**Kick-off: robot joint reducer**

Our customers build industrial arms. They want a bare reducer for the base, shoulder or elbow, without motor, brake or cover. Plan for 3,000 a year at a factory cost of about 700 euros.

**Duty**
- Rated output is 784 Nm at 15 rpm, for 6,000 hours.
- Collisions and emergency stops reach 3,920 Nm.
- The unit also carries the arm: 2,156 Nm of tilting moment and 7,840 N of thrust.
- The customer's motor turns at 1,600 to 2,100 rpm at rated output speed. Its shaft enters on the centre line, and its end is made to our drawing.
- Backlash at the output stays under one arc minute.

**Room:** at most 245 mm across, 100 mm tall and 16 kg.

**Neighbours**
- Robot wall: 190 H7 bore, with twelve M8 bolts of class 12.9 on a 206 mm circle. The unit is fitted from inside the grease-filled housing.
- Arm: 160 H7 recess, 3.5 mm deep, with M10 screws on a 127 mm circle and an 8 mm pin on a 142 mm circle. We set the number of screws.
- Motor side: some joints bolt a bracket to the output here. It needs a flat face, a 164 mm pilot, a 5 mm pin on a 111 mm circle and M10 screws on a 127 mm circle. More screws may go further in.

**Surroundings:** factory dust outside, mineral grease at up to 60 °C inside. No grease may reach the arm. The unit must open for overhaul.

**Shop:** we are a mid-sized gearbox maker with turning, milling, gear cutting, heat treatment, presses, and grinding of round and flat faces. Suppliers offer castings, forgings, sintered and moulded parts, extrusions, weldments, profile grinding, coating and catalogue bearings.

# The design

**What the joint asks for**

The motor's speed range sets the ratio: 1,600 / 15 = 107 to 2,100 / 15 = 140. Three load cases govern: rated torque for life, 3,920 Nm for static strength, and the arm's tilting moment and thrust on the bearings. Heights below count from the arm-side face.

**1. Getting past 107:1 in a 190 mm body**

- *Two planetary stages.* Split evenly, each needs 10.3:1. With a 150 mm ring pitch circle the last sun is 150 / 9.3 = 16 mm across and takes 3,920 / 10.3 = 380 Nm. A 13 mm core under its teeth would see about 880 MPa of shear. A third stage costs height and adds play.
- *One cycloid stage at motor speed.* It needs about 107 pins. On a 153 mm circle they stand 4.5 mm apart, too close for 6 mm pins.
- *Chosen: spur gears, then a cycloid stage.* A 17-tooth pinion drives 52-tooth gears, and forty pins surround discs of 39 lobes. The ratio is 1 + 40 × 52 / 17 = 123.4, so the motor turns at 1,850 rpm. At an assumed 80 % efficiency it must give 784 / 123.4 / 0.8 = 7.9 Nm.

**2. Three cranks, for life**

Three cranks stand 43 mm from the centre. Each has two opposed eccentrics of 1.5 mm throw, so the two discs balance each other. I estimate 5.4 kN on each roller set at rated torque and a life of 10,000 hours. Two cranks would raise the load by half and cut life to 10,000 / 1.5^3.33 = 2,600 hours, below the 6,000 asked.

The cranks are 16MnCr5, carburised, because the rollers run directly on the eccentrics. At shock each carries 3,920 / 40 / 3 = 33 Nm, which is 54 MPa of shear in its 14.6 mm neck.

**3. Where the arc minute goes**

Lobes and pin grooves are form ground, and pins are graded in 0.001 mm steps to leave 0.004 mm of play.

- Lobes: 2 × 0.004 / 58.5 rad = 0.47 arc minutes.
- Spur gears: 0.1 / 32.5 / 40 rad = 0.26 arc minutes.
- Sum: 0.73. The gear splines are tight and the rollers run without play.

Grinding the spur teeth could save at most 0.26. The cost aim decides against it: they stay as hobbed and hardened.

The lobes sit a quarter pitch off the crank bores. One disc turned over is therefore the other's partner, and one part number serves both.

**4. Sunken gears and a missing bearing ring**

The bracket needs a flat face, so the gears lie in three 71.5 mm pockets, their tops 8 mm below it. The pockets reach 157.5 mm across and start at height 72, while the upper bearing's collar rises to 74.3. The raceway's groove goes down to 152.9 mm, so a separate inner ring cannot pass between. I grind that raceway into the C45 carrier and induction harden it 1.5 mm deep, with 4.8 mm of steel left to the pocket.

**5. Carrying the arm**

Two rows of thirty-six 12 mm balls run back to back at 40 degrees. The rows are 39 mm apart, but their contact lines meet the axis 39 + 165 × tan 40° = 177 mm apart. Tilting gives 2,156 / 0.177 = 12.2 kN on a row, or about 5 × 12,200 / (36 × cos 40°) = 2.2 kN on the worst ball, before preload. Thrust adds 7,840 / (36 × sin 40°) = 340 N a ball.

A ground spacer under the lower inner ring sets about 11 kN of preload. The outer rings' ribs also hold pins and discs in place.

**6. A short flange**

A 222 mm flange carried up to the top of the case would add 9,590 mm² × 48 mm of steel, or 3.6 kg. That takes an estimated 15.0 kg to 18.6, over the limit. The flange is therefore 17 mm thick, and the wall round the upper bearing is only 3.7 mm. A second 190 mm pilot above the flange suits housings on that side.

**7. Bolting 3,920 Nm by friction**

I take a friction of 0.15.

- Wall: 12 × 24 kN × 0.15 × 0.103 m = 4,450 Nm.
- Arm: fifteen M10 at 38 kN hold 5,430 Nm.
- Bracket: nine M10 on the 127 mm circle hold only 3,260 Nm. Three more on a 92 mm circle bring it to 4,040.
- Between the carrier halves: half the shock, 1,960 Nm, crosses the posts. Six M10 at 43 kN press with 258 kN, of which the main bearings' preload takes 11, and hold at most 1,890. That falls short, so three taper dowels share the load. Alone they would see 18.1 kN each, or 217 MPa of shear.

**8. Keeping grease in**

An O-ring seals the wall's bore and a lip seal runs on the 160 mm hub. Caps close the far bores and small O-rings sit round the carrier screws. All are NBR, which suits mineral grease at 60 °C. The motor side stays open to the grease-filled housing. There are no cables or hoses.

**How the pieces are made**

At 3,000 a year, forging dies, a heading tool and a mould can be spread over the run.

- Case (42CrMo4), carrier and hold flange (C45): forged, machined and ground. The carrier halves are finished as a numbered pair, so the bores line up.
- Discs and outer rings (100Cr6): forged, machined, hardened and ground. The lobes are form ground outside, two discs at a time, from the finished crank bores.
- Lower inner ring (100Cr6): turned from tube, hardened and ground.
- Cranks and gears (16MnCr5): turned from bar. Crank splines and gear teeth are hobbed, gear bores broached, and both parts carburised, with the gears' M6 threads masked so that they don't turn brittle.
- Pins (100Cr6): headed, hardened and centreless ground.
- Cages (PA6-GF30): moulded with a straight pull, so the rims are nested and need no slides.
- Spacers (C45): turned from tube or blanked, then ground to measured gaps. Thrust washers: blanked from spring steel.
- Bought: balls, roller sets, 30203 taper bearings, circlips, screws, dowels and seals.

**Order of assembly**

1. Fit circlips, crank spacers and lower cups in the hold flange, then the main spacer and inner ring.
2. Add the lower cage and balls. Lower the case over them with its lower outer ring pressed in.
3. Aside, join discs, roller sets and cranks. Fit thrust washers and press on the cones, which hold the module together.
4. Lower the module in and slide the forty pins into their grooves.
5. Press in the upper outer ring. Add cage, balls and screw O-rings.
6. Lower the carrier, with its cups, through the discs' windows.
7. Enter the dowels, run the screws in snug, drive the dowels home and tighten to 70 Nm. This closes both preloads.
8. Press on the gears round a master pinion and fit their circlips.
9. Fit lip seal, caps and O-ring.

For overhaul, the gears come off first. Only 1 mm lies under most of each gear, too little for a puller's claws, so each has two M6 threads for the puller's screws, while its spindle pushes on the crank's end face. At worst the splines' 0.02 mm of press in a 3.6 mm pitch gives 210,000 × 0.02 / 3.6 = 1,170 MPa. On 28 flanks of about 3.5 mm² that holds a gear with 28 × 3.5 × 1,170 × 0.15 = 17 kN; two M6 screws of class 8.8 carry 23.

The dowels are drawn by their M6 threads. Two M8 jacking threads push the unit off the wall.

**Check against the brief**

- Rated torque and 6,000 hours: to be tested; estimate 10,000 hours.
- Shock of 3,920 Nm: to be tested. Roller sets see an estimated 26.9 kN against a static rating of 27.3; with so little between them, the load must be worked out in full and the rating confirmed by the maker before release. The worst taper bearing sees 20.1 against 21.8, so it must be ordered to that rating; not every 30203 has it. The joint between the carrier halves needs its dowels, and the spur gears' tooth roots see an estimated 620 MPa.
- Tilting and thrust: to be tested.
- Motor speed: met, 1,850 rpm.
- Motor shaft: the centre is open for it, but the pinion on its end isn't in the model yet. We owe the customer that drawing: 17 teeth of module 1.25, shifted 0.3, and of full thickness, as the backlash sum assumes.
- Backlash: met by calculation, 0.73 arc minutes when new. That it stays under one isn't shown: about 0.002 mm of wear on each side of the lobes would use up the rest, so measure it again after the life test.
- Size: met, 222 mm across (limit 245) and 88 mm tall (limit 100).
- Mass: met by calculation. The drawn parts add up to about 15.0 kg, inside 16; weigh the first unit.
- Wall, arm and bracket: sizes met. The bracket's screws hold only 3 % more than the shock, so that joint is to be tested.
- Sealing at 60 °C: to be tested. A housing on the upper pilot must bring its own seal.
- Factory dust: not shown. The lip seal is a type A, without a dust lip; choose one that has it, or agree a shield with the customer, then test it in dust.
- Opening for overhaul: to be tested. The gears must first be drawn off their tight splines, by the two M6 threads in each. The carrier halves must stay paired.
- Cost: not costed; the aim of about 700 euros stays open until the parts are quoted. Unground spur teeth, one disc design and the raceway in the carrier serve it.

Other trade-offs I accept: the upper cups bear on a shoulder only 2.95 mm thick, the gear splines engage over about 4 mm, and two parts depend on an outside form grinder.

design.py (build123d, millimetres) builds the pieces and their assembly, and ends with product, the parts list, where each made piece names the folder of its shop programs.

FILE: design.py
"""Rotary vector reducer for a robot joint: three spur gears, three crankshafts, two cycloid discs, forty ring pins."""

import math

from build123d import *


# Heights count from the far face. Sections are lists of (radius, height); a third number is the
# radius of the arc that arrives at that point, positive if it turns clockwise.
HEIGHT = 88
LEAD = 0.5  # chamfer on bores, spigots and edges
TAP_DRILL = {8: 6.8, 10: 8.5}
PITCH = {8: 1.25, 10: 1.5}
DRILL_POINT = 140
THREAD_RUNOUT = 4  # drilled beyond a blind thread

# Case
FLANGE_D = 222
FLANGE_Z0 = 10
FLANGE_Z1 = 27
FLANGE_ROOT = 1  # fillet between flange and body
SPIGOT_D = 190  # h7 pilots for the robot's housings, on both sides of the flange
BAND_Z = 41  # end of the upper pilot
BODY_D = 189.4
CASE_Z0 = 4.5  # end of the lower pilot; the hold flange stands out by so much
CASE_Z1 = 75
CASE_EDGE = 0.8
BOLT_CIRCLE = 206
BOLTS = 12
BOLT_D = 9  # ISO 273 clearance holes for M8
BOLT_SINK = 11
JACK_M = 8  # two jacking threads, halfway between bolt holes
JACK_SINK = 9.4
JACK_ANGLE = 180 / BOLTS
# The reducer is bolted from inside the robot's grease-filled housing, with the lower pilot through its wall; the O-ring seals that bore.
O_RING_D = 187.7  # floor of the groove; the 190 H7 bore squeezes the ring by 23 %
O_RING_FREE_D = 185
O_RING_CORD = 1.5
O_GROOVE_W = 1.9
O_GROOVE_LAND = 1.1  # between flange and groove, so that the ring seals beyond the bore's lead-in of 1 x 20 degrees
O_LAND_D = 189.8

# Cycloid stage
MID_Z = 43.5  # between the two discs
PINS = 40
LOBES = PINS - 1
PIN_D = 6
PIN_CIRCLE = 153
PIN_RING_W = 22  # the grooved land of the case
PIN_RING_BORE = 153.6
PIN_L = 21.9
PIN_EDGE = 0.4
THROW = 1.5  # of each eccentric
# Backlash at the output is 0.73 arc minutes: 0.47 from the lobes, 0.26 from the spur gears, none from the tight splines and rollers.
LOBE_PLAY = 0.004  # lobes and pin grooves are form ground, and the pins graded in steps of 0.001 to suit
LOBE_PHASE = 360 / LOBES / 4  # a quarter pitch, so that a disc turned over is its own partner
DISC_T = 10.9
DISC_GAP = 0.06
DISC_HOLE = 36
TOOLING_D = 6.6  # holes by which the discs are clamped for cutting and grinding
TOOLING_CIRCLE = 124
TOOLING_ANGLE = 21
WINDOW_PLAY = THROW + 1  # round each post

# Main bearings: angular contact, back to back; heights count from the outer ring's thick face
SEAT_D = 182
RING_PRESS = 0.03  # of the outer rings in their seats
RING_D = SEAT_D + RING_PRESS
RING_W = 20
RING_LIP_D = 177.6
RIB_D = 144  # the rib keeps pins and discs in place
RIB_T = 1.8
RIB_FOOT_D = 161
BALL_D = 12
BALLS = 36
BALL_CIRCLE = 165
BALL_Z = 8.5
GROOVE_R = 6.2
GROOVE_ARC = 80
CONTACT_ANGLE = 40
LAND_D = 152.4  # low side of the inner raceways
LAND_Z = 2.4
COLLAR_D = 171  # high side of the inner raceways
COLLAR_Z0 = 16.2
COLLAR_Z1 = 19.8
COLLAR_STEP_D = 167.6
COLLAR_STEP = 0.6
COLLAR_ROOT = 1
INNER_RING_D = 142  # the lower inner ring
INNER_RING_Z = 18.5
INNER_RING_PRESS = 0.05
MAIN_SPACER_D = (142.2, 159)  # ground 0.05 over the gap that is gauged before assembly, for a preload of 11 kN
MAIN_SPACER_T = 2
MAIN_SPACER_EDGE = 0.5  # clears the corner that the grinding wheel leaves at the hold flange's shoulder
CAGE_RIM_D = (172, 176.4)
CAGE_RIM_Z = (13.6, 19.7)
CAGE_FOOT_D = (153.2, 157.6)
CAGE_FOOT_Z = (2.1, 3.6)
CAGE_KNEE_Z = 10.3
CAGE_DRAFT = 0.1
CAGE_WINDOW = (12.5, 12.1)  # wide at the foot and at the rim
CAGE_NOTCH_W = 3.5
CAGE_NOTCH_DEPTH = 1.2

# Carrier
CRANKS = 3
CRANK_R = 43
LAND_ANGLE = 180 / CRANKS  # posts and hole clusters lie between the cranks
CARRIER_D = 164  # h7 pilot
CARRIER_NECK_D = 143
NECK_ROOT = 1
DISC_ROOM = 23  # between the carrier halves
POCKET_D = 71.5
POCKET_Z = 72  # floor of the cloverleaf
POCKET_CORNER = 3  # leaves a wall of 4.8 behind the raceway, three times its hardened depth
POCKET_EDGE = 0.3
NOSE_D = 64
PILOT_D = 72  # for the motor adapter
PILOT_DEPTH = 4
CENTRE_BORE = 36
CUP_SHOULDER_D = 35  # behind the upper taper bearings
CUP_RELIEF = (41, 1.6)  # diameter and width of the grinding relief under that shoulder
MOUNT_M = 10
MOUNT_CIRCLE = 127
MOUNT_SPOTS = [(MOUNT_CIRCLE / 2, -16), (MOUNT_CIRCLE / 2, 0), (MOUNT_CIRCLE / 2, 16), (46, 0)]  # radius, angle from a land's middle
MOUNT_DEPTH = 14
MOUNT_SINK = 10.8
INDEX_D = 5  # pin hole that clocks the mating part
INDEX_SPOT = (55.5, 306)
INDEX_DEPTH = 8
POST_D = (54, 123)
POST_APEX = 11.25
POST_HALF_ANGLE = 30
POST_CORNER = 6
POST_ROOT = 1
SCREW_M = 10  # class 12.9, at 70 N m with thread locker
SCREW_L = 30
SCREW_HEAD_D = 16
SCREW_HEAD_H = 10
SCREW_KEY = 8
SCREW_SPOTS = [(51, -11.5), (51, 11.5)]
SCREW_DEPTH = 20
# ISO 8736 taper dowels, driven in from the far face and drawn by their threads; their holes are finished through both halves at once.
DOWEL_D = 10  # at the small end
DOWEL_L = 40
DOWEL_TAPER = 1 / 50
DOWEL_PRESS = 0.012  # as driven home
DOWEL_THREAD = (6, 10, 4.9)  # M6: size, depth and core
DOWEL_SPOTS = [(36, 0)]
DOWEL_GRIP = 16  # in the post
DOWEL_DEPTH = 19  # of the post's taper
DOWEL_DRILL = (9.8, 22)  # diameter and depth of the hole that the post's taper runs out into

# Hold flange
HUB_D = 160  # seal land, and h7 pilot for a recess 3.5 deep in the robot's arm
HUB_LEAD = (0.6, 1)  # lead-in for the seal's lip and that recess
SCREW_HOLE = 11
SCREW_BORE = 18
SCREW_Z = 18.5  # under the heads
SCREW_SEAL = (12, 1.5)  # O-rings under each post, round its two screws: bore and cord
SCREW_SEAL_DEPTH = 1.2  # squeezes it by 20 %
RECESS_D = 108
RECESS_DEPTH = 7.5
RECESS_LOBE_D = 42
FAR_M = 10  # fifteen screws of class 12.9 at 38 kN hold 5400 N m by a friction of 0.15
FAR_SPOTS = [(MOUNT_CIRCLE / 2, a) for a in (-39, -23, 0, 23, 39)]
FAR_DEPTH = 15
FAR_SINK = 10.8
FAR_PIN_D = 8  # H7 hole that clocks the arm
FAR_PIN_SPOT = (71, 0)
FAR_PIN_DEPTH = 8
SEAL_W = 8
LIP_GRIP = 1  # the free lip is so much smaller than its land
CAP_W = 7
RUBBER_PRESS = 0.3

# Crankshafts
ECCENTRIC_D = 28
ECCENTRIC_NECK = (23.6, 1)  # diameter and width of the relief between the eccentrics
SHOULDER_RISE = 0.3  # of the upper shoulder over the outer ring's rib: the crank sinks as its upper bearing is wider (ISO 492: T +0.2)
JOURNAL_D = 17.012  # m5 in the cones
JOURNAL_RELIEF = (16.6, 1.2)  # diameter and width of the round grinding reliefs
JOURNAL_L = 13.5  # from the eccentrics: under the thrust washer and the whole cone
CRANK_NECK_D = 14.6  # the spline's hob runs out over it, short of the journal
CRANK_NECK_ROOT = JOURNAL_RELIEF[1] / 2
CRANK_END_Z = 83.5
CENTRE_HOLE = (2, 4.5, 5)  # DIN 332 A: pilot, mouth, depth
SPLINE_D = 16.8  # passes through the cone
SPLINE = dict(module=1, teeth=14, pressure_angle=25, shift=1.65)  # stub teeth, one module deep
SPLINE_Z0 = 74.5
SPLINE_BORE = 15.2
SPLINE_ROOT_D = 17.2  # in the gear
SPLINE_PRESS = 0.02  # on each tooth's thickness; gears and cranks are gauged and paired after hardening
ROLLER_D = 5
ROLLER_L = 9
ROLLERS = 17
ROLLER_CAGE_W = 10.9
WASHER_D = (sum(JOURNAL_RELIEF), 39)  # lies flat beyond the relief's radius, and overlaps the disc to keep rollers and discs on the cranks
WASHER_T = 1
CRANK_SPACER_D = (33, 39.8)  # ground to set the preload; changed from the far face, behind cap and circlip
CRANK_SPACER_T = 1.5

# Taper roller bearings, ISO 355 size 30203
TAPER_BORE = 17
TAPER_OD = 40
TAPER_T = 13.25
TAPER_CUP_W = 11
TAPER_CONE_W = 12
TAPER_CORNER = 1
TAPER_ROLLERS = 14
TAPER_PITCH_R = 14.25
TAPER_LEAN = 11
TAPER_HALF_CONE = 2.1
TAPER_RIBS = (2.8, 11)
CUP_PRESS = 0.02  # N6 bores, ground in line through both carrier halves
CRANK_BORE = TAPER_OD - CUP_PRESS

# Circlips to DIN 472 40 x 1.75 and DIN 471 17 x 1
BORE_CLIP = dict(groove=42.5, slot=1.85, t=1.75, width=3.9, lug=5.8, hole=2.5, gap=7)
SHAFT_CLIP = dict(groove=16.2, slot=1.1, t=1, width=2.3, lug=3.8, hole=1.7, gap=3.6)

# Spur gears. The pinion comes on the motor's shaft: 17 teeth, shifted 0.3, which makes the ratio 1 + 40 x 52 / 17 = 123.4.
GEAR = dict(module=1.25, teeth=52, pressure_angle=20, shift=-0.4)
GEAR_D = GEAR["module"] * (GEAR["teeth"] + 2 + 2 * GEAR["shift"])
GEAR_BACKLASH = 0.1  # for teeth that are hardened and not ground
GEAR_Z1 = 80
GEAR_W = 7
DISH_D = (35, 37.4)  # floor and rim
DISH_DEPTH = 1.2
GEAR_HUB_D = (17.4, 21)  # a skirt that stands on the upper cone
GEAR_HUB_ROOT = 1
PULL_M = 6  # two threads for a puller that pushes on the crank's end
PULL_SINK = 6.8
PULL_CIRCLE = 46  # between the dish and the teeth

RATED_NM = 784
SHOCK_NM = 5 * RATED_NM
TILT_NM = 2156
THRUST_N = 7840
MASS_G = 15000

CASE_TURN = 5.4
CARRIER_TURN = 26.5
CAGE_TURN = 0
CRANK_TURN = (PINS * CASE_TURN - LOBES * (CARRIER_TURN + LOBE_PHASE)) % 360  # where the lower disc is in mesh

# Heights that follow
RING_Z0, RING_Z1 = MID_Z - PIN_RING_W / 2, MID_Z + PIN_RING_W / 2
POST_Z0, POST_Z1 = MID_Z - DISC_ROOM / 2, MID_Z + DISC_ROOM / 2
HUB_Z = RING_Z0 - INNER_RING_Z - MAIN_SPACER_T
SHOULDER_Z1 = RING_Z1 + SHOULDER_RISE
CUP_Z0, CUP_Z1 = RING_Z0 - WASHER_T - TAPER_T, SHOULDER_Z1 + WASHER_T + TAPER_T
CLIP_Z0 = CUP_Z0 - CRANK_SPACER_T - BORE_CLIP["t"]
O_GROOVE_Z0, O_GROOVE_Z1 = FLANGE_Z0 - O_GROOVE_LAND - O_GROOVE_W, FLANGE_Z0 - O_GROOVE_LAND
DOWEL_TIP_Z = POST_Z0 + DOWEL_GRIP
GEAR_Z0 = GEAR_Z1 - GEAR_W
GEAR_HUB_Z0, GEAR_HUB_Z1 = SHOULDER_Z1 + WASHER_T + TAPER_CONE_W, GEAR_Z1 - DISH_DEPTH
DISC_BORE = ECCENTRIC_D + 2 * ROLLER_D

UP = (Align.CENTER, Align.CENTER, Align.MIN)
DOWN = (Align.CENTER, Align.CENTER, Align.MAX)
OVER = Rot(180, 0, 0)


def polar(radius, angle, centre=(0, 0)):
    return centre[0] + radius * math.cos(math.radians(angle)), centre[1] + radius * math.sin(math.radians(angle))


def on_lands(spots):
    """The same cluster on each of the three lands."""
    return [polar(radius, LAND_ANGLE + 360 * k / CRANKS + angle) for k in range(CRANKS) for radius, angle in spots]


def raised(points, z):
    return [(r, h + z, *arc) for r, h, *arc in points]


CRANK_SPOTS = [polar(CRANK_R, 360 * k / CRANKS) for k in range(CRANKS)]
TOOLING_SPOTS = [polar(TOOLING_CIRCLE / 2, 360 * k / CRANKS + side * TOOLING_ANGLE) for k in range(CRANKS) for side in (-1, 1)]
BALL_CENTRE = (BALL_CIRCLE / 2, BALL_Z)
OUTER_GROOVE = polar(GROOVE_R - BALL_D / 2, 180 - CONTACT_ANGLE, BALL_CENTRE)  # centres of the raceways' arcs
INNER_GROOVE = polar(GROOVE_R - BALL_D / 2, -CONTACT_ANGLE, BALL_CENTRE)


def section(points):
    """Half a turned piece, ready to revolve about z."""
    with BuildSketch(Plane.XZ) as half:
        with BuildLine():
            for a, b in zip(points, points[1:] + points[:1]):
                if len(b) > 2:
                    RadiusArc(a[:2], b[:2], b[2])
                else:
                    Line(a[:2], b)
        make_face()
    return half.sketch


def blind_hole(d, depth, sink, core=None, angle=90):
    """A hole down from z = 0 with its chamfer and drill point; with a core, a thread and the tap drill beyond it."""
    end, r = (depth + THREAD_RUNOUT, core / 2) if core else (depth, d / 2)
    mouth = [(0, 0), (sink / 2, 0), (d / 2, (d - sink) / 2 / math.tan(math.radians(angle / 2))), (d / 2, -depth)]
    runout = [(r, -depth), (r, -end)] if core else []
    with BuildPart(mode=Mode.PRIVATE) as hole:
        revolve(section([*mouth, *runout, (0, -end - r / math.tan(math.radians(DRILL_POINT / 2)))]), Axis.Z)
    return hole.part


def crank_bore(z0, z1, groove_z, groove_d, groove_w, beyond_d):
    """Seat of a taper bearing's cup, with its lead-ins and a groove, above which it goes on with another diameter."""
    r, groove, top, beyond = CRANK_BORE / 2, groove_d / 2, groove_z + groove_w, beyond_d / 2
    with BuildPart(mode=Mode.PRIVATE) as bore:
        revolve(section([(0, z0), (r + LEAD, z0), (r, z0 + LEAD), (r, groove_z), (groove, groove_z), (groove, top), (beyond, top),
                         (beyond, z1 - LEAD), (beyond + LEAD, z1), (0, z1)]), Axis.Z)
    return bore.part


def dowel_wall(z):
    """A point on the wall of a dowel's taper hole."""
    return (DOWEL_D - DOWEL_PRESS + (DOWEL_TIP_Z - z) * DOWEL_TAPER) / 2, z


def dowel_hole(z0, z1):
    """The part of a dowel's taper hole between two heights, with its lead-in."""
    with BuildPart(mode=Mode.PRIVATE) as hole:
        revolve(section([(0, z0), (dowel_wall(z0)[0] + LEAD, z0), dowel_wall(z0 + LEAD), dowel_wall(z1), (0, z1)]), Axis.Z)
    return hole.part


def half_tooth(radius, module, teeth, pressure_angle, shift, thinner=0):
    """Half the angle that an involute tooth takes up at this radius."""
    alpha, pitch_r = math.radians(pressure_angle), module * teeth / 2
    here = math.acos(pitch_r * math.cos(alpha) / radius)
    thick = module * (math.pi / 2 + 2 * shift * math.tan(alpha)) - thinner
    return math.degrees(thick / (2 * pitch_r) + math.tan(alpha) - alpha - math.tan(here) + here)


def root_radius(module, teeth, shift, **_):
    return module * (teeth / 2 + shift - 1.25)


def toothed(gear, tip_r, flank_r, root_r, thinner=0):
    """An outline with involute flanks from flank_r to tip_r and round roots; one tooth points along x."""
    pitch, radii = 360 / gear["teeth"], (flank_r, (flank_r + tip_r) / 2, tip_r)
    with BuildSketch() as outline:
        with BuildLine():
            for k in range(gear["teeth"]):
                rise, fall = ([polar(r, k * pitch + side * half_tooth(r, **gear, thinner=thinner)) for r in radii] for side in (-1, 1))
                ThreePointArc(*rise)
                ThreePointArc(rise[-1], polar(tip_r, k * pitch), fall[-1])
                ThreePointArc(*fall[::-1])
                ThreePointArc(fall[0], polar(root_r, (k + 0.5) * pitch), polar(flank_r, (k + 1) * pitch - half_tooth(flank_r, **gear, thinner=thinner)))
        make_face()
    return outline.sketch


def lobe_point(turn, inside, phase=LOBE_PHASE):
    """A point that lies so far inside the path of the pins' centres; turn is 0 in a root and 1 in the next."""
    t, r = 2 * math.pi * turn / LOBES, PIN_CIRCLE / 2
    x, y = r * math.cos(t) - THROW * math.cos(PINS * t), r * math.sin(t) - THROW * math.sin(PINS * t)
    nx, ny = r * math.cos(t) - PINS * THROW * math.cos(PINS * t), r * math.sin(t) - PINS * THROW * math.sin(PINS * t)
    x, y = x - inside * nx / math.hypot(nx, ny), y - inside * ny / math.hypot(nx, ny)
    return polar(math.hypot(x, y), math.degrees(math.atan2(y, x)) + phase)


def posts(grown=0):
    """The three posts' outlines, or the windows that are so much larger."""
    apex = POST_APEX - grown / math.sin(math.radians(POST_HALF_ANGLE))
    with BuildSketch() as one:
        Polygon((apex, 0), polar(POST_D[1], -POST_HALF_ANGLE, (apex, 0)), polar(POST_D[1], POST_HALF_ANGLE, (apex, 0)), align=None)
        Circle(POST_D[1] / 2 + grown, mode=Mode.INTERSECT)
        Circle(POST_D[0] / 2 - grown, mode=Mode.SUBTRACT)
        fillet(one.vertices().filter_by(lambda v: abs(v.Y) > 1), POST_CORNER + grown)
    with BuildSketch() as three:
        with PolarLocations(0, CRANKS, LAND_ANGLE):
            add(one.sketch)
    return three.sketch


def inner_raceway():
    """From the low land over the groove to the collar's edge."""
    return [(LAND_D / 2 - LEAD, LAND_Z), (LAND_D / 2, LAND_Z + LEAD), polar(GROOVE_R, 180, INNER_GROOVE),
            (*polar(GROOVE_R, 180 - GROOVE_ARC, INNER_GROOVE), GROOVE_R), (COLLAR_D / 2, COLLAR_Z0)]


def outer_raceway():
    """From the thin lip over the groove to the rib's edge."""
    return [(RING_LIP_D / 2, RING_W), polar(GROOVE_R, 0, OUTER_GROOVE), (*polar(GROOVE_R, -GROOVE_ARC, OUTER_GROOVE), GROOVE_R),
            (RIB_FOOT_D / 2, RIB_T), (RIB_D / 2, RIB_T)]


def make_case():
    flange, spigot, body, seat, land = (d / 2 for d in (FLANGE_D, SPIGOT_D, BODY_D, SEAT_D, PIN_RING_BORE))
    with BuildPart() as case:
        revolve(section([
            (seat + LEAD, CASE_Z0), (spigot - LEAD, CASE_Z0), (spigot, CASE_Z0 + LEAD), (spigot, O_GROOVE_Z0),
            (O_RING_D / 2, O_GROOVE_Z0), (O_RING_D / 2, O_GROOVE_Z1), (O_LAND_D / 2, O_GROOVE_Z1), (O_LAND_D / 2, FLANGE_Z0),
            (flange - LEAD, FLANGE_Z0), (flange, FLANGE_Z0 + LEAD), (flange, FLANGE_Z1 - LEAD), (flange - LEAD, FLANGE_Z1),
            (spigot + FLANGE_ROOT, FLANGE_Z1), (spigot, FLANGE_Z1 + FLANGE_ROOT, FLANGE_ROOT),
            (spigot, BAND_Z - (spigot - body)), (body, BAND_Z), (body, CASE_Z1 - CASE_EDGE), (body - CASE_EDGE, CASE_Z1),
            (seat + LEAD, CASE_Z1), (seat, CASE_Z1 - LEAD), (seat, RING_Z1), (land, RING_Z1),
            (land, RING_Z0), (seat, RING_Z0), (seat, CASE_Z0 + LEAD)]), Axis.Z)
        with Locations((0, 0, MID_Z)), PolarLocations(PIN_CIRCLE / 2, PINS):
            Cylinder(PIN_D / 2, PIN_RING_W, mode=Mode.SUBTRACT)  # pin grooves
        with Locations((0, 0, FLANGE_Z1)):
            with PolarLocations(BOLT_CIRCLE / 2, BOLTS):
                CounterSinkHole(BOLT_D / 2, BOLT_SINK / 2, FLANGE_Z1, 90)
            with PolarLocations(BOLT_CIRCLE / 2, 2, JACK_ANGLE):
                CounterSinkHole(JACK_M / 2, JACK_SINK / 2, FLANGE_Z1, 90)
    return case.part


def make_carrier():
    r, collar, step, bore = CARRIER_D / 2, COLLAR_D / 2, COLLAR_STEP_D / 2, CENTRE_BORE / 2
    lobe, pilot, collar_z = POCKET_D / 2, PILOT_D / 2, RING_Z1 + COLLAR_Z1
    neck, land_z, step_z = CARRIER_NECK_D / 2, RING_Z1 + LAND_Z, collar_z + COLLAR_STEP
    with BuildPart(mode=Mode.PRIVATE) as pocket:
        revolve(section([(0, POCKET_Z), (lobe - POCKET_CORNER, POCKET_Z), (lobe, POCKET_Z + POCKET_CORNER, -POCKET_CORNER),
                         (lobe, HEIGHT - POCKET_EDGE), (lobe + POCKET_EDGE, HEIGHT), (0, HEIGHT)]), Axis.Z)
    with BuildPart() as carrier:
        revolve(section([
            (bore, POST_Z1), (neck, POST_Z1), (neck, land_z - NECK_ROOT), (neck + NECK_ROOT, land_z, NECK_ROOT),
            *raised(inner_raceway(), RING_Z1),  # the upper main bearing's inner raceway
            (collar, collar_z), (step + COLLAR_STEP, collar_z), (step, step_z), (r + COLLAR_ROOT, step_z), (r, step_z + COLLAR_ROOT, COLLAR_ROOT),
            (r, HEIGHT - LEAD), (r - LEAD, HEIGHT), (pilot + POCKET_EDGE, HEIGHT), (pilot, HEIGHT - POCKET_EDGE), (pilot, HEIGHT - PILOT_DEPTH),
            (NOSE_D / 2, HEIGHT - PILOT_DEPTH), (NOSE_D / 2, POCKET_Z), (bore, POCKET_Z)]), Axis.Z)
        extrude(Plane.XY.offset(POST_Z0) * posts(), DISC_ROOM)
        roots = carrier.edges().filter_by_position(Axis.Z, POST_Z1, POST_Z1)
        fillet(roots.filter_by(lambda e: bore + 1 < math.hypot(*tuple(e @ 0.5)[:2]) < POST_D[1] / 2 + 1), POST_ROOT)
        with Locations(*CRANK_SPOTS):
            add(pocket.part, mode=Mode.SUBTRACT)
            add(crank_bore(POST_Z1, POCKET_Z, CUP_Z1 - CUP_RELIEF[1], *CUP_RELIEF, CUP_SHOULDER_D), mode=Mode.SUBTRACT)
        with Locations((0, 0, HEIGHT)):
            with Locations(*on_lands(MOUNT_SPOTS)):
                add(blind_hole(MOUNT_M, MOUNT_DEPTH, MOUNT_SINK, TAP_DRILL[MOUNT_M]), mode=Mode.SUBTRACT)
            with Locations(polar(*INDEX_SPOT)):
                add(blind_hole(INDEX_D, INDEX_DEPTH, INDEX_D + LEAD), mode=Mode.SUBTRACT)
        with Locations(*[Pos(x, y, POST_Z0) * OVER for x, y in on_lands(SCREW_SPOTS)]):
            add(blind_hole(SCREW_M, SCREW_DEPTH, SCREW_M + 2 * LEAD, TAP_DRILL[SCREW_M]), mode=Mode.SUBTRACT)
        with Locations(*on_lands(DOWEL_SPOTS)):
            add(dowel_hole(POST_Z0, POST_Z0 + DOWEL_DEPTH), mode=Mode.SUBTRACT)
            with Locations(Pos(0, 0, POST_Z0) * OVER):
                add(blind_hole(*DOWEL_DRILL, DOWEL_D), mode=Mode.SUBTRACT)
    return carrier.part


def make_hold_flange():
    hub, seat, cap, bore = HUB_D / 2, (INNER_RING_D + INNER_RING_PRESS) / 2, TAPER_OD / 2, CENTRE_BORE / 2
    with BuildPart() as flange:
        revolve(section([
            (RECESS_D / 2, 0), (hub - HUB_LEAD[0], 0), (hub, HUB_LEAD[1]), (hub, HUB_Z), (seat, HUB_Z),
            (seat, POST_Z0 - 2 * LEAD), (seat - LEAD, POST_Z0), (bore, POST_Z0), (bore, CLIP_Z0), (cap, CLIP_Z0),
            (cap, RECESS_DEPTH + LEAD), (cap + LEAD, RECESS_DEPTH), (RECESS_D / 2, RECESS_DEPTH)]), Axis.Z)
        with Locations(*CRANK_SPOTS):
            Cylinder(RECESS_LOBE_D / 2, RECESS_DEPTH, align=UP, mode=Mode.SUBTRACT)
            add(crank_bore(RECESS_DEPTH, POST_Z0, CLIP_Z0, BORE_CLIP["groove"], BORE_CLIP["slot"], CRANK_BORE), mode=Mode.SUBTRACT)
        with Locations(*[Pos(x, y) * OVER for x, y in on_lands(SCREW_SPOTS)]):
            CounterBoreHole(SCREW_HOLE / 2, SCREW_BORE / 2, SCREW_Z, POST_Z0)
        with Locations(*[Pos(x, y, POST_Z0) for x, y in on_lands(SCREW_SPOTS)]):
            Cylinder(SCREW_SEAL[0] / 2 + SCREW_SEAL[1], SCREW_SEAL_DEPTH, align=DOWN, mode=Mode.SUBTRACT)
        with Locations(*on_lands(DOWEL_SPOTS)):
            add(dowel_hole(RECESS_DEPTH, POST_Z0), mode=Mode.SUBTRACT)
        with Locations(*[Pos(x, y) * OVER for x, y in on_lands(FAR_SPOTS)]):
            add(blind_hole(FAR_M, FAR_DEPTH, FAR_SINK, TAP_DRILL[FAR_M]), mode=Mode.SUBTRACT)
        with Locations(Pos(*polar(*FAR_PIN_SPOT)) * OVER):
            add(blind_hole(FAR_PIN_D, FAR_PIN_DEPTH, FAR_PIN_D + 2 * LEAD), mode=Mode.SUBTRACT)
    return flange.part


def make_cycloid_disc():
    steps = [(1 - math.cos(math.pi * k / 40)) / 2 for k in range(41)]  # closer in the roots
    with BuildPart() as disc:
        with BuildSketch():
            with BuildLine():
                for lobe in range(LOBES):
                    Spline(*[lobe_point(lobe + s, PIN_D / 2 + LOBE_PLAY) for s in steps])
            make_face()
            add(posts(WINDOW_PLAY), mode=Mode.SUBTRACT)
            Circle(DISC_HOLE / 2, mode=Mode.SUBTRACT)
            with Locations(*CRANK_SPOTS):
                Circle(DISC_BORE / 2, mode=Mode.SUBTRACT)
            with Locations(*TOOLING_SPOTS):
                Circle(TOOLING_D / 2, mode=Mode.SUBTRACT)
        extrude(amount=DISC_T / 2, both=True)
        chamfer(disc.edges().filter_by(GeomType.CIRCLE).filter_by(lambda e: abs(e.radius - DISC_BORE / 2) < 0.01), LEAD)
    return disc.part


def make_crankshaft():
    """Heights are those of the reducer; the lower eccentric points along x."""
    journal, relief, neck, spline = JOURNAL_D / 2, JOURNAL_RELIEF[0] / 2, CRANK_NECK_D / 2, SPLINE_D / 2
    low, high = RING_Z0 - JOURNAL_L, SHOULDER_Z1 + JOURNAL_L
    waist, bead, cove = ECCENTRIC_NECK[0] / 2, ECCENTRIC_NECK[1] / 2, JOURNAL_RELIEF[1] / 2
    rise = math.sqrt(cove**2 - (relief + cove - journal) ** 2)
    pilot, mouth, depth = CENTRE_HOLE
    root = root_radius(**SPLINE)
    with BuildPart(mode=Mode.PRIVATE) as spline_end:
        extrude(Plane.XY.offset(SPLINE_Z0) * toothed(SPLINE, spline, root + 0.15, root), CRANK_END_Z - SPLINE_Z0)
        revolve(section([(0, SPLINE_Z0), (spline, SPLINE_Z0), (spline, CRANK_END_Z - LEAD), (spline - LEAD, CRANK_END_Z), (0, CRANK_END_Z)]),
                Axis.Z, mode=Mode.INTERSECT)
        floor, top = SHAFT_CLIP["groove"] / 2, GEAR_HUB_Z1 + SHAFT_CLIP["slot"]
        revolve(section([(floor, GEAR_HUB_Z1), (journal, GEAR_HUB_Z1), (journal, top), (floor, top)]), Axis.Z, mode=Mode.SUBTRACT)  # DIN 471 groove
    with BuildPart() as crank:
        revolve(section([  # journals and reliefs
            (0, low), (journal - LEAD, low), (journal, low + LEAD), (journal, RING_Z0 - cove - rise), (relief + cove, RING_Z0, cove),
            (waist + bead, MID_Z - bead), (waist, MID_Z, bead), (waist + bead, MID_Z + bead, bead),
            (relief + cove, SHOULDER_Z1), (journal, SHOULDER_Z1 + cove + rise, cove), (journal, high - LEAD), (journal - LEAD, high),
            (neck + CRANK_NECK_ROOT, high), (neck, high + CRANK_NECK_ROOT, CRANK_NECK_ROOT), (neck, SPLINE_Z0), (0, SPLINE_Z0)]), Axis.Z)
        for throw, z0, z1 in ((THROW, RING_Z0, MID_Z - bead), (-THROW, MID_Z + bead, SHOULDER_Z1)):
            with Locations((throw, 0, z0)):
                Cylinder(ECCENTRIC_D / 2, z1 - z0, align=UP)
        ends = crank.edges().filter_by(GeomType.CIRCLE).filter_by(lambda e: abs(e.radius - ECCENTRIC_D / 2) < 0.01).sort_by(Axis.Z)
        chamfer([ends[0], ends[-1]], LEAD)
        add(spline_end.part)
        with Locations(Pos(0, 0, CRANK_END_Z), Pos(0, 0, low) * OVER):
            add(blind_hole(pilot, depth, mouth, angle=60), mode=Mode.SUBTRACT)
    return crank.part


def make_spur_gear():
    root, floor, rim = root_radius(**GEAR), DISH_D[0] / 2, DISH_D[1] / 2
    bore, skirt, hub = SPLINE_BORE / 2, GEAR_HUB_D[0] / 2, GEAR_HUB_D[1] / 2
    foot, start, dish = (z - GEAR_Z0 for z in (GEAR_HUB_Z0, SPLINE_Z0, GEAR_HUB_Z1))
    with BuildPart() as gear:
        extrude(toothed(GEAR, GEAR_D / 2, root + 0.7, root, GEAR_BACKLASH), GEAR_W)
        revolve(section([(0, foot), (hub, foot), (hub, -GEAR_HUB_ROOT), (hub + GEAR_HUB_ROOT, 0, GEAR_HUB_ROOT), (0, 0)]), Axis.Z)
        revolve(section([(0, foot), (skirt + LEAD, foot), (skirt, foot + LEAD), (skirt, start - (skirt - bore)), (bore, start), (bore, dish - LEAD),
                         (bore + LEAD, dish), (floor, dish), (rim, GEAR_W), (0, GEAR_W)]), Axis.Z, mode=Mode.SUBTRACT)
        extrude(toothed(SPLINE, SPLINE_ROOT_D / 2, bore, bore, SPLINE_PRESS), GEAR_W, mode=Mode.SUBTRACT)
        with Locations((0, 0, GEAR_W)), PolarLocations(PULL_CIRCLE / 2, 2):
            CounterSinkHole(PULL_M / 2, PULL_SINK / 2, 2 * GEAR_W, 90)
    return gear.part


def make_ring_pin():
    with BuildPart() as pin:
        Cylinder(PIN_D / 2, PIN_L)
        fillet(pin.edges().filter_by(GeomType.CIRCLE), PIN_EDGE)
    return pin.part


def make_outer_ring():
    r = RING_D / 2
    with BuildPart() as ring:
        revolve(section([(RIB_D / 2, 0), (r - 2 * LEAD, 0), (r, 2 * LEAD), (r, RING_W - LEAD), (r - LEAD, RING_W), *outer_raceway()]), Axis.Z)
    return ring.part


def make_inner_ring():
    bore = INNER_RING_D / 2
    with BuildPart() as ring:
        revolve(section([(bore, LAND_Z), *inner_raceway(), (COLLAR_D / 2, INNER_RING_Z), (bore + LEAD, INNER_RING_Z), (bore, INNER_RING_Z - LEAD)]), Axis.Z)
    return ring.part


def make_ball_cage():
    (foot_in, foot_out), (rim_in, rim_out) = ([d / 2 for d in pair] for pair in (CAGE_FOOT_D, CAGE_RIM_D))
    (z0, z1), (z2, z3) = CAGE_FOOT_Z, CAGE_RIM_Z
    with BuildPart(mode=Mode.PRIVATE) as window:
        with BuildSketch(Plane.YZ):
            Polygon((-CAGE_WINDOW[0] / 2, z0), (CAGE_WINDOW[0] / 2, z0), (CAGE_WINDOW[1] / 2, z2), (-CAGE_WINDOW[1] / 2, z2), align=None)
        extrude(amount=BALL_D, both=True)
    with BuildPart(mode=Mode.PRIVATE) as notch:
        with BuildSketch(Plane.YZ.offset(rim_in)), Locations((0, z3)):
            Trapezoid(CAGE_NOTCH_W, CAGE_NOTCH_DEPTH, 80, rotation=180, align=(Align.CENTER, Align.MIN))
        extrude(amount=2 * (rim_out - rim_in), both=True)
    with BuildPart() as cage:
        revolve(section([(foot_in, z1), (foot_out - CAGE_DRAFT, z0), (rim_out - CAGE_DRAFT, CAGE_KNEE_Z), (rim_out, z2), (rim_in, z2)]), Axis.Z)  # bars
        with PolarLocations(BALL_CIRCLE / 2, BALLS):
            add(window.part, mode=Mode.SUBTRACT)
        revolve(section([(foot_in + CAGE_DRAFT, z0), (foot_out - CAGE_DRAFT, z0), (foot_out, z1), (foot_in, z1)]), Axis.Z)
        revolve(section([(rim_in, z2), (rim_out, z2), (rim_out - CAGE_DRAFT, z3), (rim_in + CAGE_DRAFT, z3)]), Axis.Z)
        with PolarLocations(0, BALLS, 180 / BALLS):
            add(notch.part, mode=Mode.SUBTRACT)
    return cage.part


def flat_ring(diameters, thickness):
    with BuildPart() as ring:
        with BuildSketch():
            Circle(diameters[1] / 2)
            Circle(diameters[0] / 2, mode=Mode.SUBTRACT)
        extrude(amount=thickness)
    return ring.part


def make_main_spacer():
    with BuildPart() as spacer:
        add(flat_ring(MAIN_SPACER_D, MAIN_SPACER_T))
        chamfer(spacer.edges().filter_by(GeomType.CIRCLE).group_by(SortBy.RADIUS)[0], MAIN_SPACER_EDGE)
    return spacer.part


def make_crank_spacer():
    return flat_ring(CRANK_SPACER_D, CRANK_SPACER_T)


def make_thrust_washer():
    return flat_ring(WASHER_D, WASHER_T)


# Bought parts


def make_ball():
    with BuildPart() as ball:
        Sphere(BALL_D / 2)
    return ball.part


def make_roller_set():
    middle = (ECCENTRIC_D + ROLLER_D) / 2
    with BuildPart() as rollers:
        Cylinder(middle + 0.3 * ROLLER_D, ROLLER_CAGE_W)
        Cylinder(middle - 0.3 * ROLLER_D, ROLLER_CAGE_W, mode=Mode.SUBTRACT)
        with PolarLocations(middle, ROLLERS):
            Cylinder(ROLLER_D / 2 - 0.0005, ROLLER_L)  # graded to run without play, and drawn just clear
    return rollers.part


TAPER_MIDDLE = sum(TAPER_RIBS) / 2
TAPER_APEX = TAPER_MIDDLE - TAPER_PITCH_R / math.tan(math.radians(TAPER_LEAN))  # where all the bearing's cones meet


def taper_radius(z, side):
    """Of the cup's raceway (side 1), the rollers' axes (0) or the cone's raceway (-1)."""
    return (z - TAPER_APEX) * math.tan(math.radians(TAPER_LEAN + side * TAPER_HALF_CONE))


def make_taper_cup():
    r = TAPER_OD / 2
    with BuildPart() as cup:
        revolve(section([(taper_radius(0, 1) + 0.04, 0), (r - TAPER_CORNER, 0), (r, TAPER_CORNER, -TAPER_CORNER), (r, TAPER_CUP_W),
                         (taper_radius(TAPER_CUP_W, 1) + 0.04, TAPER_CUP_W)]), Axis.Z)
    return cup.part


def make_taper_cone():
    (low, high), bore, front = TAPER_RIBS, TAPER_BORE / 2, TAPER_T - TAPER_CONE_W
    r_low, r_high = taper_radius(low, -1) + 0.05, taper_radius(high, -1) + 0.05
    reach, slope = TAPER_PITCH_R / math.sin(math.radians(TAPER_LEAN)), math.tan(math.radians(TAPER_HALF_CONE))
    cage = [(taper_radius(z, 0) + out, z) for z, out in ((low - 0.9, 0.5), (low - 0.9, 1), (high + 0.9, 1), (high + 0.9, 0.5))]
    with BuildPart() as cone:
        revolve(section(cage), Axis.Z)
        with PolarLocations(0, TAPER_ROLLERS), Locations(Pos(TAPER_PITCH_R, 0, TAPER_MIDDLE) * Rot(0, TAPER_LEAN, 0)):
            Cone((reach - (high - low) / 2) * slope, (reach + (high - low) / 2) * slope, high - low)
        revolve(section([(bore, front), (r_low + 0.6, front), (r_low + 0.6, low), (r_low, low), (r_high, high), (r_high + 1.9, high),
                         (r_high + 1.9, TAPER_T), (bore + TAPER_CORNER, TAPER_T), (bore, TAPER_T - TAPER_CORNER, -TAPER_CORNER)]), Axis.Z)
    return cone.part


def make_bore_circlip():
    outer, width, lug, hole, gap = BORE_CLIP["groove"] / 2, *(BORE_CLIP[k] for k in ("width", "lug", "hole", "gap"))
    reach, across = outer - lug + hole, gap / 2 + hole
    turn = math.asin(across / reach)
    with BuildPart() as ring:
        with BuildSketch() as flat:
            Circle(outer + width)
            with Locations((0, -0.2 * width)):
                Circle(outer - 0.8 * width, mode=Mode.SUBTRACT)  # the ring thins towards its lugs
            with Locations(Rot(0, 0, math.degrees(turn))), Locations((-gap / 4, -outer)):
                Rectangle(2 * hole + gap / 2, 2 * lug)
            mirror(about=Plane.YZ)
            Circle(outer, mode=Mode.INTERSECT)
            Rectangle(gap, 2 * outer, align=(Align.CENTER, Align.MAX), mode=Mode.SUBTRACT)
            fillet(flat.vertices(), 0.2 * width)
            with Locations(*[(side * across, -reach * math.cos(turn)) for side in (-1, 1)]):
                Circle(hole / 2, mode=Mode.SUBTRACT)
        extrude(amount=BORE_CLIP["t"])
    return ring.part


def make_gear_circlip():
    inner, width, lug, hole, gap = SHAFT_CLIP["groove"] / 2, *(SHAFT_CLIP[k] for k in ("width", "lug", "hole", "gap"))
    across = gap / 2 + hole
    with BuildPart() as ring:
        with BuildSketch() as flat:
            with Locations((0, 0.2 * width)):
                Circle(inner + 0.8 * width)  # the ring thins towards its lugs
            with Locations((-across, -0.6 * inner), (across, -0.6 * inner)):
                Rectangle(2 * hole, inner + lug, align=(Align.CENTER, Align.MAX))
            Circle(inner + lug, mode=Mode.INTERSECT)
            Circle(inner, mode=Mode.SUBTRACT)
            Rectangle(gap, inner + 2 * lug, align=(Align.CENTER, Align.MAX), mode=Mode.SUBTRACT)
            fillet(flat.vertices(), 0.15 * width)
            with Locations(*[(side * across, -math.sqrt((inner + lug - hole) ** 2 - across**2)) for side in (-1, 1)]):
                Circle(hole / 2, mode=Mode.SUBTRACT)
        extrude(amount=SHAFT_CLIP["t"])
    return ring.part


def make_screw():
    with BuildPart() as screw:
        Cylinder(SCREW_HEAD_D / 2, SCREW_HEAD_H, align=UP)
        Cylinder(SCREW_M / 2, SCREW_L, align=DOWN)
        rims = screw.edges().filter_by(GeomType.CIRCLE).sort_by(Axis.Z)
        chamfer([rims[0], rims[-1]], 0.6)
        with BuildSketch(Plane.XY.offset(SCREW_HEAD_H)):
            RegularPolygon(SCREW_KEY / 2, 6, major_radius=False)
        extrude(amount=-0.55 * SCREW_HEAD_H, mode=Mode.SUBTRACT)
    return screw.part


def make_dowel():
    """Hangs from its small end."""
    thread, depth, core = DOWEL_THREAD
    with BuildPart() as dowel:
        Cone((DOWEL_D + DOWEL_L * DOWEL_TAPER) / 2, DOWEL_D / 2, DOWEL_L, align=DOWN)
        chamfer(dowel.edges().filter_by(GeomType.CIRCLE), LEAD)
        with Locations(Pos(0, 0, -DOWEL_L) * OVER):
            add(blind_hole(thread, depth, thread + LEAD, core), mode=Mode.SUBTRACT)
    return dowel.part


def make_lip_seal():
    r, room, w = HUB_D / 2, (SEAT_D + RUBBER_PRESS - HUB_D) / 2, SEAL_W
    shell = [(0.95, 0), (1, 0.1), (1, 0.9), (0.95, 1), (0.8, 1), (0.78, 0.95), (0.78, 0.28)]
    lip = [(0.3, 0.28), (0.25, 0.42), (0.3, 0.56), (0.3, 0.76), (0.36, 0.8), (0.36, 0.88), (0.3, 0.95), (0.23, 0.95), (-LIP_GRIP / 2 / w, 0.72), (0.205, 0.28), (0.22, 0)]
    with BuildPart() as seal:
        revolve(section([(r + a * room, b * w) for a, b in shell] + [(r + a * w, b * w) for a, b in lip]), Axis.Z)
        with Locations((0, 0, 0.66 * w)):
            Torus(r + 0.34 * w, 0.07 * w)  # garter spring
    return seal.part


def make_end_cap():
    r, wall = (TAPER_OD + RUBBER_PRESS) / 2, 1.8
    with BuildPart() as cap:
        revolve(section([(0, 0), (r - LEAD, 0), (r, LEAD), (r, CAP_W - 1), (r - 0.3, CAP_W), (r - wall, CAP_W), (r - wall, wall), (0, wall)]), Axis.Z)
    return cap.part


def o_ring(bore, cord):
    with BuildPart() as ring:
        Torus((bore + cord) / 2, cord / 2)
    return ring.part


def make_o_ring():  # stretched into its groove
    return o_ring(O_RING_D, O_RING_CORD)


def make_screw_seal():
    return o_ring(*SCREW_SEAL)

if __name__ == "__main__":
    pin, ball, outer_ring, cage = make_ring_pin(), make_ball(), make_outer_ring(), make_ball_cage()
    disc, crankshaft, gear, roller_set = make_cycloid_disc(), make_crankshaft(), make_spur_gear(), make_roller_set()
    cup, cone, washer, crank_spacer = make_taper_cup(), make_taper_cone(), make_thrust_washer(), make_crank_spacer()
    bore_clip, gear_clip, screw, dowel, cap = make_bore_circlip(), make_gear_circlip(), make_screw(), make_dowel(), make_end_cap()
    screw_seal = make_screw_seal()

    in_case, in_carrier = Rot(0, 0, CASE_TURN), Rot(0, 0, CARRIER_TURN)
    lower, upper = Pos(0, 0, RING_Z0) * Rot(0, 0, CAGE_TURN) * OVER, Pos(0, 0, RING_Z1) * Rot(0, 0, CAGE_TURN)
    crank_axes = [polar(CRANK_R, CARRIER_TURN + 360 * k / CRANKS) for k in range(CRANKS)]
    cranks = [Pos(*axis) * Rot(0, 0, CRANK_TURN) for axis in crank_axes]
    bores = [in_carrier * spot for spot in PolarLocations(CRANK_R, CRANKS)]
    disc_z = {1: MID_Z - (DISC_T + DISC_GAP) / 2, -1: MID_Z + (DISC_T + DISC_GAP) / 2}  # by the side to which the disc is thrown

    assembly = Compound(children=[
        in_case * make_case(),  # Case-1
        *[in_case * Pos(0, 0, MID_Z) * spot * pin for spot in PolarLocations(PIN_CIRCLE / 2, PINS)],  # Ring pin
        *[row * outer_ring for row in (lower, upper)],  # Outer ring
        *[row * cage for row in (lower, upper)],  # Ball cage
        *[row * Pos(0, 0, BALL_Z) * spot * ball for row in (lower, upper) for spot in PolarLocations(BALL_CIRCLE / 2, BALLS)],  # Ball
        Pos(0, 0, CASE_Z0) * make_lip_seal(),  # Lip seal-1
        Pos(0, 0, O_GROOVE_Z0 + O_GROOVE_W / 2) * make_o_ring(),  # O-ring-1
        in_carrier * make_carrier(),  # Carrier-1
        in_carrier * make_hold_flange(),  # Hold flange-1
        lower * make_inner_ring(),  # Inner ring-1
        Pos(0, 0, HUB_Z) * make_main_spacer(),  # Main spacer-1
        *[in_carrier * Pos(x, y, SCREW_Z) * OVER * screw for x, y in on_lands(SCREW_SPOTS)],  # Carrier screw
        *[in_carrier * Pos(x, y, POST_Z0 - SCREW_SEAL_DEPTH / 2) * screw_seal for x, y in on_lands(SCREW_SPOTS)],  # Screw seal
        *[in_carrier * Pos(x, y, DOWEL_TIP_Z) * dowel for x, y in on_lands(DOWEL_SPOTS)],  # Dowel
        *[Pos(x, y, CLIP_Z0 - CAP_W) * cap for x, y in (*crank_axes, (0, 0))],  # End cap
        *[bore * Pos(0, 0, CLIP_Z0) * bore_clip for bore in bores],  # Bore circlip
        *[bore * Pos(0, 0, CUP_Z0 - CRANK_SPACER_T) * crank_spacer for bore in bores],  # Crank spacer
        *[bore * end * cup for end in (Pos(0, 0, CUP_Z0), Pos(0, 0, CUP_Z1) * OVER) for bore in bores],  # Taper cup
        *[crank * end * cone for end in (Pos(0, 0, CUP_Z0), Pos(0, 0, CUP_Z1) * OVER) for crank in cranks],  # Taper cone
        *[crank * crankshaft for crank in cranks],  # Crankshaft
        *[crank * Pos(0, 0, z) * washer for z in (RING_Z0 - WASHER_T, SHOULDER_Z1) for crank in cranks],  # Thrust washer
        *[crank * Pos(side * THROW, 0, z) * roller_set for side, z in disc_z.items() for crank in cranks],  # Roller set
        Pos(*polar(THROW, CRANK_TURN), disc_z[1]) * in_carrier * disc,  # Cycloid disc-1
        Pos(*polar(-THROW, CRANK_TURN), disc_z[-1]) * in_carrier * OVER * disc,  # Cycloid disc-2
        *[crank * Pos(0, 0, GEAR_Z0) * gear for crank in cranks],  # Spur gear
        *[crank * Pos(0, 0, GEAR_HUB_Z1) * gear_clip for crank in cranks],  # Gear circlip
    ])

    def copies(name, first, last):
        return [f"{name}-{k}" for k in range(first, last + 1)]

    def put(names, way, travel):
        return {"put": names, "from": way, "travel": travel}

    def hinge(name, on, moves, at):
        return {"name": name, "type": "hinge", "on": on, "moves": moves, "at": at, "axis": Z}

    def eccentric(crank, side):
        return [*polar(side * THROW, CRANK_TURN, crank_axes[crank - 1]), disc_z[side]]

    def balls_into_windows(first, inward):
        """Each ball drops in aslant, between the cage's two rims."""
        sense = 1 if inward else -1
        return [put([f"Ball-{first + k}"], [*polar(-sense, CAGE_TURN + sense * 360 * k / BALLS), 1], 25) for k in range(BALLS)]

    Z, ABOVE, BELOW = [0, 0, 1], [0, 0, 1], [0, 0, -1]
    cage_ratio = (1 - BALL_D * math.cos(math.radians(CONTACT_ANGLE)) / BALL_CIRCLE) / 2
    EACH = range(1, CRANKS + 1)
    TAPER = "taper roller bearing 30203, 17 x 40 x 13.25, static rating 21.8 kN or more"

    product = {
        "name": "RV robot joint reducer",
        "yearly": 3000,
        "part_of": "industrial robot joint",
        "stands": False,
        "mounted": ["Case-1"],
        "pieces": {
            "Case": {"folder": "case", "material": "alloy steel 42CrMo4", "finish": "steel"},
            "Carrier": {"folder": "carrier", "material": "steel C45", "finish": "bright steel"},  # C55 at the maker's, for the raceway
            "Hold flange": {"folder": "hold_flange", "material": "steel C45", "finish": "bright steel"},
            "Cycloid disc": {"folder": "cycloid_disc", "material": "bearing steel 100Cr6", "finish": "ground steel"},
            "Crankshaft": {"folder": "crankshaft", "material": "case-hardening steel 16MnCr5", "finish": "ground steel"},
            "Spur gear": {"folder": "spur_gear", "material": "case-hardening steel 16MnCr5", "finish": "steel"},
            "Ring pin": {"folder": "ring_pin", "material": "bearing steel 100Cr6", "finish": "ground steel"},
            "Outer ring": {"folder": "outer_ring", "material": "bearing steel 100Cr6", "finish": "ground steel"},
            "Inner ring": {"folder": "inner_ring", "material": "bearing steel 100Cr6", "finish": "ground steel"},
            "Ball cage": {"folder": "ball_cage", "material": "PA6-GF30", "finish": "dark grey plastic"},
            "Main spacer": {"folder": "main_spacer", "material": "steel C45", "finish": "ground steel"},
            "Crank spacer": {"folder": "crank_spacer", "material": "steel C45", "finish": "ground steel"},
            "Thrust washer": {"folder": "thrust_washer", "material": "spring steel", "finish": "steel"},
            "Ball": {"bought": f"BALL {BALL_D}"},
            # Roller sets and lip seal are sizes that bearing and seal makers sell for such reducers, outside the ISO series.
            "Roller set": {"bought": "needle roller and cage bearing 28 x 38 x 10.9", "material": "bearing steel", "finish": "bright steel", "grams": 30},
            "Taper cup": {"bought": TAPER, "material": "bearing steel 100Cr6", "finish": "ground steel", "grams": 25},
            "Taper cone": {"bought": TAPER, "material": "bearing steel 100Cr6", "finish": "ground steel", "grams": 50},
            "Bore circlip": {"bought": "bore circlip DIN 472 40 x 1.75", "material": "spring steel", "finish": "blackened steel", "grams": 5, "flexible": True},
            "Gear circlip": {"bought": "shaft circlip DIN 471 17 x 1", "material": "spring steel", "finish": "blackened steel", "grams": 0.8, "flexible": True},
            "Carrier screw": {"bought": f"ISO4762 M{SCREW_M}x{SCREW_L}", "finish": "blackened steel"},
            "Dowel": {"bought": "taper pin 10 x 40 with M6 pulling thread, ISO 8736, hardened", "material": "hardened steel", "finish": "ground steel", "grams": 24},
            "Lip seal": {"bought": "rotary shaft seal 160 x 182 x 8, type A, nbr", "material": "rubber", "finish": "black rubber", "grams": 90},
            "End cap": {"bought": "rubber-covered end cap seal 40 x 7, nbr", "material": "rubber", "finish": "black rubber", "grams": 11},
            "O-ring": {"bought": f"o-ring {O_RING_FREE_D} x {O_RING_CORD}, nbr 70", "material": "rubber NBR", "finish": "black rubber", "grams": 1.3},
            "Screw seal": {"bought": f"ORING {SCREW_SEAL[0]}x{SCREW_SEAL[1]}", "material": "rubber NBR", "finish": "black rubber"},
        },
        "bodies": {
            "case": ["Case-1"],
            "carrier": ["Carrier-1", "Hold flange-1", "Inner ring-1", "Main spacer-1", *copies("Carrier screw", 1, 6), *copies("Dowel", 1, 3),
                        *copies("End cap", 1, 4), *copies("Bore circlip", 1, 3), *copies("Crank spacer", 1, 3), *copies("Taper cup", 1, 6),
                        *copies("Screw seal", 1, 6)],
            **{f"crank {k}": [f"Crankshaft-{k}", f"Spur gear-{k}", f"Gear circlip-{k}",
                              *[f"{name}-{n}" for name in ("Taper cone", "Thrust washer", "Roller set") for n in (k, k + CRANKS)]] for k in EACH},
            "lower cage": ["Ball cage-1", *copies("Ball", 1, BALLS)],
            "upper cage": ["Ball cage-2", *copies("Ball", BALLS + 1, 2 * BALLS)],
            "lower disc": ["Cycloid disc-1"],
            "upper disc": ["Cycloid disc-2"],
        },
        "joins": [
            ["Inner ring-1", "Hold flange-1", "press"],
            *[[name, "Case-1", "press"] for name in ("Outer ring-1", "Outer ring-2", "Lip seal-1")],
            *[[f"Taper cup-{n}", half, "press"] for k in EACH for n, half in ((k, "Hold flange-1"), (k + CRANKS, "Carrier-1"))],
            *[[name, half, "press"] for name in copies("Dowel", 1, 3) for half in ("Carrier-1", "Hold flange-1")],
            *[[name, "Hold flange-1", "press"] for name in copies("End cap", 1, 4)],
            *[[f"Taper cone-{n}", f"Crankshaft-{k}", "press"] for k in EACH for n in (k, k + CRANKS)],
            *[[f"Spur gear-{k}", f"Crankshaft-{k}", "press"] for k in EACH],
        ],
        # All are endless. The unit can be driven backwards: the brake of the robot's motor holds it.
        "joints": [
            hinge("output", "case", "carrier", [0, 0, MID_Z]),
            *[hinge(f"crank {k}", "carrier", f"crank {k}", [*crank_axes[k - 1], MID_Z]) for k in EACH],
            hinge("lower cage", "case", "lower cage", [0, 0, RING_Z0 - BALL_Z]),
            hinge("upper cage", "case", "upper cage", [0, 0, RING_Z1 + BALL_Z]),
            hinge("lower disc", "crank 1", "lower disc", eccentric(1, 1)),
            hinge("upper disc", "crank 1", "upper disc", eccentric(1, -1)),
        ],
        "loops": [{"between": [name, f"crank {k}"], "at": eccentric(k, side), "axis": Z}
                  for name, side in (("lower disc", 1), ("upper disc", -1)) for k in EACH[1:]],
        # Each crank turn walks the discs, and so the carrier, back by one pin.
        "couples": [{"follows": name, "drive": "output", "ratio": PINS, "between": [f"Cycloid disc-{k}", "Case-1"]}
                    for k, name in ((1, "lower disc"), (2, "upper disc"))],
        "order": [
            {"put": ["Hold flange-1"]},
            put(copies("Bore circlip", 1, 3), ABOVE, 20),
            put(copies("Crank spacer", 1, 3), ABOVE, 20),
            put(copies("Taper cup", 1, 3), ABOVE, 20),
            put(["Main spacer-1"], ABOVE, 25),
            put(["Inner ring-1"], ABOVE, 25),
            put(["Ball cage-1"], ABOVE, 25),  # grease holds cages and balls until the other ring is on
            *balls_into_windows(1, inward=False),
            {"group": "case and ring", "steps": [{"put": ["Case-1"]}, put(["Outer ring-1"], BELOW, 30)]},
            put(["@case and ring"], ABOVE, 35),
            {"group": "cranks and discs", "steps": [  # once the cones are pressed on, the washers hold it together
                {"put": ["Cycloid disc-1"]},
                put(copies("Roller set", 1, 3), BELOW, 15),
                put(copies("Crankshaft", 1, 3), ABOVE, 35),
                put(copies("Roller set", 4, 6), ABOVE, 45),
                put(["Cycloid disc-2"], ABOVE, 45),
                put(copies("Thrust washer", 1, 3), BELOW, 15),
                put(copies("Taper cone", 1, 3), BELOW, 15),
                put(copies("Thrust washer", 4, 6), ABOVE, 35),
                put(copies("Taper cone", 4, 6), ABOVE, 35),
            ]},
            put(["@cranks and discs"], ABOVE, 60),
            put(copies("Ring pin", 1, PINS), ABOVE, 50),
            put(["Outer ring-2"], ABOVE, 35),
            put(["Ball cage-2"], ABOVE, 35),
            *balls_into_windows(BALLS + 1, inward=True),
            put(copies("Screw seal", 1, 6), ABOVE, 50),
            {"group": "upper half", "steps": [
                {"put": ["Carrier-1"]},
                put(copies("Taper cup", 4, 6), BELOW, 40),
            ]},
            put(["@upper half"], ABOVE, 65),
            put(copies("Dowel", 1, 3), BELOW, 50),
            put(copies("Carrier screw", 1, 6), BELOW, 50),  # run in snug; the dowels are driven home before the last torque
            put(copies("Spur gear", 1, 3), ABOVE, 25),  # round a master pinion, which lets them onto the right spline tooth only
            put(copies("Gear circlip", 1, 3), ABOVE, 15),
            put(["Lip seal-1"], BELOW, 20),
            put(copies("End cap", 1, 4), BELOW, 20),
            put(["O-ring-1"], BELOW, 15),
        ],
        "show": [{"move": {"output": angle, "lower cage": angle * cage_ratio, "upper cage": angle * cage_ratio}, "seconds": seconds, "steady": True}
                 for angle, seconds in ((-9, 1.5), (-90, 3), (0, 3))],
        "carries": [{"on": ["Carrier-1"], "newtons": THRUST_N}],
        "spec": {
            "size": [FLANGE_D, FLANGE_D, HEIGHT],
            "grams": MASS_G,
            "mates": [["Case-1", f"PCD {BOLT_CIRCLE}"], ["Carrier-1", f"PCD {MOUNT_CIRCLE}"], ["Hold flange-1", f"PCD {MOUNT_CIRCLE}"]],
            "loads": [{"joint": "output", "newton_metres": SHOCK_NM},
                      {"on": "Carrier-1", "newtons": TILT_NM, "way": [1, 0, 0], "at": [0, 0, MID_Z + 1000]},  # the tilting moment, on an arm of 1 m
                      {"on": "Carrier-1", "newtons": THRUST_N, "way": BELOW, "at": [0, 0, HEIGHT]}],
        },
    }
